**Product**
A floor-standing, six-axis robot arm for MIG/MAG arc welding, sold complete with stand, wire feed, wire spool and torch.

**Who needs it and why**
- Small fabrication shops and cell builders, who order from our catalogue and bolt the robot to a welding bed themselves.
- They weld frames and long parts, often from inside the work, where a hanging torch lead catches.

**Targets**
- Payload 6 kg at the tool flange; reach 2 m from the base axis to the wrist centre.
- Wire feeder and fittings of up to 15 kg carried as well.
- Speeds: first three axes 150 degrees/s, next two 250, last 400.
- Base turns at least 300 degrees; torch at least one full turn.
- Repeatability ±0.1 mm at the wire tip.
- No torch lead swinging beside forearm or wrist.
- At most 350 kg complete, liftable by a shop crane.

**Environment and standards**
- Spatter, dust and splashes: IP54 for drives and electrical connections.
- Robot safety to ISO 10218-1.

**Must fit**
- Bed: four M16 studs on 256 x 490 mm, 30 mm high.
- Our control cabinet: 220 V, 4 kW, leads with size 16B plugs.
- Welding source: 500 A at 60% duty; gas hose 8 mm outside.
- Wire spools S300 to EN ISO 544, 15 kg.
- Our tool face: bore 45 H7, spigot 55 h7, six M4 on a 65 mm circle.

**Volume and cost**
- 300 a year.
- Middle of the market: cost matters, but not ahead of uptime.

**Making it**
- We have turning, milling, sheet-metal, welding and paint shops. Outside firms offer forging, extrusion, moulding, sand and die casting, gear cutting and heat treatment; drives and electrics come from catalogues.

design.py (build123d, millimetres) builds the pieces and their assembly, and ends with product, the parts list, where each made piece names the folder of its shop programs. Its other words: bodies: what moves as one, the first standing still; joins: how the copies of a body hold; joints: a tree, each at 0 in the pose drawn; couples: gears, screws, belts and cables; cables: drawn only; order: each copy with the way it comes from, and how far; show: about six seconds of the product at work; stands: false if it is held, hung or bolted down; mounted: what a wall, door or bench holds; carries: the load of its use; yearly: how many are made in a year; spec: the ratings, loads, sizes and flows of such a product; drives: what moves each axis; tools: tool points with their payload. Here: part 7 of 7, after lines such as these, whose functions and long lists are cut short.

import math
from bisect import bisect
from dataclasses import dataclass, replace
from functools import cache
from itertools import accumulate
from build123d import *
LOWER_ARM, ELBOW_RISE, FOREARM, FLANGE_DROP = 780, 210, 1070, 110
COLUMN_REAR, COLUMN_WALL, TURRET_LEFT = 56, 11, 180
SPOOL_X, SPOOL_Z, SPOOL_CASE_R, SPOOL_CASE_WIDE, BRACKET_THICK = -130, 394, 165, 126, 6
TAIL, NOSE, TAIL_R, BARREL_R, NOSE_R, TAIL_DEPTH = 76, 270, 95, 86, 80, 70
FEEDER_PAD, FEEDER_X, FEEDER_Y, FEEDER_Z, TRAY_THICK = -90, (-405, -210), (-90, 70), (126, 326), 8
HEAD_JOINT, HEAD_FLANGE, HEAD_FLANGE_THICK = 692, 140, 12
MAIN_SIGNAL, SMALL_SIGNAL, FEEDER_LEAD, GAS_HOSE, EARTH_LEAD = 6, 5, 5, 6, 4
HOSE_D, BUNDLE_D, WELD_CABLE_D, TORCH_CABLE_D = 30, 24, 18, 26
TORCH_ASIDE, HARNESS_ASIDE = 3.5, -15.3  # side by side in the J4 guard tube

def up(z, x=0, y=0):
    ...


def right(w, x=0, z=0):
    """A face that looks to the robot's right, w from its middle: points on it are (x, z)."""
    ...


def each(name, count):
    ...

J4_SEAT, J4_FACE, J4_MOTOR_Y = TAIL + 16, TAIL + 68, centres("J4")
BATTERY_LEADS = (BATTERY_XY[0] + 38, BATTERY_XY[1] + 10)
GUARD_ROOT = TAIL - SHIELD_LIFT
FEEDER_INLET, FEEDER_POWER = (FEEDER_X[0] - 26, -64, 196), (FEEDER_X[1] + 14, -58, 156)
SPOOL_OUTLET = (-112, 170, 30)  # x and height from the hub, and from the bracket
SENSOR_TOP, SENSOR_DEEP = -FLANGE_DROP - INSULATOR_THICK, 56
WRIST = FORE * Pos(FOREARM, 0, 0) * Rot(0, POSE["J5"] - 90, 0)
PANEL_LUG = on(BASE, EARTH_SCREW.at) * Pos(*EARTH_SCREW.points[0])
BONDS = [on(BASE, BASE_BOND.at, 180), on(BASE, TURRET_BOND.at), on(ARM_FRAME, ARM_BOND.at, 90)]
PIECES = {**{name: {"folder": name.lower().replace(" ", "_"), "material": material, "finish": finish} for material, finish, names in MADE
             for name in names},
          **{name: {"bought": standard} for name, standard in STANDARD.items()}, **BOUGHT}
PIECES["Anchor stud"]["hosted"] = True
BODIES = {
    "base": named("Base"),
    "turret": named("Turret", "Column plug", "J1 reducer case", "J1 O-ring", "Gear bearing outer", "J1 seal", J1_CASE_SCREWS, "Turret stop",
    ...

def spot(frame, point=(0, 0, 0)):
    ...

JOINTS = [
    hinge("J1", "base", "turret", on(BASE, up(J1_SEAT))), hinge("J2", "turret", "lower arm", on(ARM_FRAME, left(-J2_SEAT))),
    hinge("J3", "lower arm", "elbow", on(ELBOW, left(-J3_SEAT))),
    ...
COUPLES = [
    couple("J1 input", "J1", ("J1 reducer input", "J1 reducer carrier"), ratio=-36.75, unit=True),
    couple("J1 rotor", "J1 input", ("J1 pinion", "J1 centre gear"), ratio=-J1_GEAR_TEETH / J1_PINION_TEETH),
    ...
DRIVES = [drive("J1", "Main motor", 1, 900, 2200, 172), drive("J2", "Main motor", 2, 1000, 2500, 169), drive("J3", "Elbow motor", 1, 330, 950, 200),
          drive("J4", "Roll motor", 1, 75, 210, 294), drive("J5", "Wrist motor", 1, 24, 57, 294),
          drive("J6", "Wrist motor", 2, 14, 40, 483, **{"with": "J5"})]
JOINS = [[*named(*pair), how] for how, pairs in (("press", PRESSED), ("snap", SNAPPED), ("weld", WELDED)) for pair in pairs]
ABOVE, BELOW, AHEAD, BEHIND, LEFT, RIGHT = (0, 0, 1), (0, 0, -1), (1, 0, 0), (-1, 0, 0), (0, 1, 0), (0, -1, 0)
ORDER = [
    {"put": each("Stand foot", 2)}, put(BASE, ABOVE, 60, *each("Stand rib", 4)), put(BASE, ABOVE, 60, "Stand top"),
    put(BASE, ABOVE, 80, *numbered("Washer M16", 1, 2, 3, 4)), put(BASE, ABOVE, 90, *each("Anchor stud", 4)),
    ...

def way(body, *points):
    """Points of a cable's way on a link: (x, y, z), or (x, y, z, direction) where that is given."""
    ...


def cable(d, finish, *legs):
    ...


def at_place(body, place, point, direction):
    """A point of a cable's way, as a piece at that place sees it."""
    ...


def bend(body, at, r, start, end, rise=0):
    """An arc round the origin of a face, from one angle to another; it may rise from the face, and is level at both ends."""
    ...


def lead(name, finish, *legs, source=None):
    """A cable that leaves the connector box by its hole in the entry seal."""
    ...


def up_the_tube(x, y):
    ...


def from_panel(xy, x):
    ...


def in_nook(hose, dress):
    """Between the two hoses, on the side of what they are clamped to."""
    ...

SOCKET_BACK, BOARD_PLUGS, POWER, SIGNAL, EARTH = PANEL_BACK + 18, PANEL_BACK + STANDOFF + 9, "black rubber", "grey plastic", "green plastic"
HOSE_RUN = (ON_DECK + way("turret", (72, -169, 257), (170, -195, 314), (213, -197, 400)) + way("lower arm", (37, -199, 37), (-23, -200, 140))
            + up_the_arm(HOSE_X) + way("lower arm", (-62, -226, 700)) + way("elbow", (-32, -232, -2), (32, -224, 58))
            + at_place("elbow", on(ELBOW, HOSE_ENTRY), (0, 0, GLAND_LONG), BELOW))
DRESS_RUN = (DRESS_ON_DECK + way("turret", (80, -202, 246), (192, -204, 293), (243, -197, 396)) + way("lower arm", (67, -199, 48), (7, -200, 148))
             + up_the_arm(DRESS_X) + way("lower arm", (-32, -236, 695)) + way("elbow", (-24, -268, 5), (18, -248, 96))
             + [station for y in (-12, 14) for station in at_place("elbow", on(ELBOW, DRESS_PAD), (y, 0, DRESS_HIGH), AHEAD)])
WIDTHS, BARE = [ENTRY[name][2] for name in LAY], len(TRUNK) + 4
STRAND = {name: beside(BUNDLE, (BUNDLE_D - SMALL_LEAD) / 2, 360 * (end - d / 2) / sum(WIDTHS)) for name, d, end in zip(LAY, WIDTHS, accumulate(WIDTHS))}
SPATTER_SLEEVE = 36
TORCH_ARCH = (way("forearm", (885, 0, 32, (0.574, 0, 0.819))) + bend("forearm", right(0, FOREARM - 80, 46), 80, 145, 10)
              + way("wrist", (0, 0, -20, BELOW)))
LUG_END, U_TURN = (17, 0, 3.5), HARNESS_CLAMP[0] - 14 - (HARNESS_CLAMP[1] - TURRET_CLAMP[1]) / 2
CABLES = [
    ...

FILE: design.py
    cable(TORCH_CABLE_D, POWER, way("elbow", (FEEDER_X[1] + 24, 0, ELBOW_RISE, AHEAD), (TAIL - TAIL_DEPTH, 0, ELBOW_RISE, AHEAD),
                                    *[(x, TORCH_ASIDE, ELBOW_RISE, AHEAD) for x in (GUARD_ROOT + 16, J4_FACE + 20)]),
          way("forearm", (HEAD_JOINT, 0, 0, AHEAD), (811, 0, -6, AHEAD)), TORCH_ARCH, way("wrist", (0, 0, -60, BELOW)),
          way("flange", (0, 0, SENSOR_TOP - SENSOR_DEEP, BELOW))),
    cable(SPATTER_SLEEVE, POWER, TORCH_ARCH),
    # The wire conduit, 2.1 m long, stands in a wide loop on the robot's left; over all of J2 and J3 its ends are at most 1.7 m apart
    cable(14, "#46d23c plastic", way("elbow", (*FEEDER_INLET, BEHIND), (-550, -48, 193), (-737, 99, 156), (-907, 405, 63)),
          way("lower arm", (-933, 615, 796), (-862, 692, 593)),
          way("turret", (-609, 593, 887), (-357, 347, 805), (-270, 250, 715),
              (SPOOL_X + SPOOL_OUTLET[0], TURRET_LEFT + BRACKET_THICK + SPOOL_OUTLET[2], SPOOL_Z + SPOOL_OUTLET[1], BELOW))),
    cable(3, "red plastic", from_panel(BATTERY_LEADS, 0), bend("base", up(45.5, BOARD_PLUGS - 2, 19), 19, 90, 0), way("base", (BOARD_PLUGS, 0, 45.5, BEHIND))),
    cable(4, SIGNAL, bend("base", right(0, BOARD_PLUGS, 97), 14, -90, 45), way("base", (SOCKET_BACK, 0, 111, BEHIND))),
    cable(EARTH_LEAD, EARTH, at_place("base", PANEL_LUG, LUG_END, AHEAD), way("base", (-274, -86, 72), (-262, -78, 96, ABOVE), (SOCKET_BACK, -78, 110, BEHIND))),
    lead("base earth", EARTH, at_place("base", BONDS[0], LUG_END, (-1, 0, -0.4))),
    lead("turret earth", EARTH, up_the_tube(-18, -9), way("turret", (-18, -9, 222, ABOVE), (-46, -8, 244), (-120, 2, 242)),
         at_place("turret", BONDS[1], LUG_END, BEHIND)),
    lead("arm earth", EARTH, STRAND["arm earth"][:BARE], way("turret", (U_TURN, -102, 235, RIGHT)), in_nook(HOSE_RUN, DRESS_RUN)[:12],
         bend("lower arm", right(184, -46.5, 346), 17.5, 0, 180), at_place("lower arm", BONDS[2], LUG_END, BEHIND)),
]

SHOW = [
    {"move": {"J1": 35, "J2": 24, "J3": 6, "J4": 20, "J5": -34, "J6": -70}, "seconds": 1.3},
    {"move": {"J1": 28, "J2": 38, "J3": 10, "J4": 30, "J5": -52, "J6": -110}, "seconds": 0.7},
    {"move": {"J1": -28, "J2": 38, "J3": 10, "J4": -30, "J5": -52, "J6": 115}, "seconds": 2.4, "steady": True},
    {"move": {"J1": -35, "J2": 20, "J3": -8, "J4": -20, "J5": -20, "J6": 70}, "seconds": 0.7},
    {"move": {"J1": 0, "J2": 0, "J3": 0, "J4": 0, "J5": 0, "J6": 0}, "seconds": 1.2},
]

product = {
    "name": "Six-axis arc welding robot arm",
    "yearly": 300,
    "pieces": PIECES, "bodies": BODIES, "joins": JOINS, "joints": JOINTS, "couples": COUPLES, "drives": DRIVES,
    "tools": [{"on": "Hollow flange-1", "at": spot(WRIST, (0, 0, -FLANGE_DROP)), "payload_kg": 6}],
    "cables": CABLES, "order": ORDER, "show": SHOW,
    "stands": False, "mounted": [*each("Stand foot", 2), *each("Anchor stud", 4)],
    "carries": [{"on": ["Feeder tray-1"], "newtons": 150}],
    # Volts and watts are those of the cabinet that feeds it
    # IP 54 holds for the connector box, the elbow's cable box, the motors and the gear rooms; the ways through base, turret cover and
    # forearm hold only sheathed cables, and drain
    "spec": {"grams": 302000, "volts": 220, "watts": 4000, "ip": 54},
}
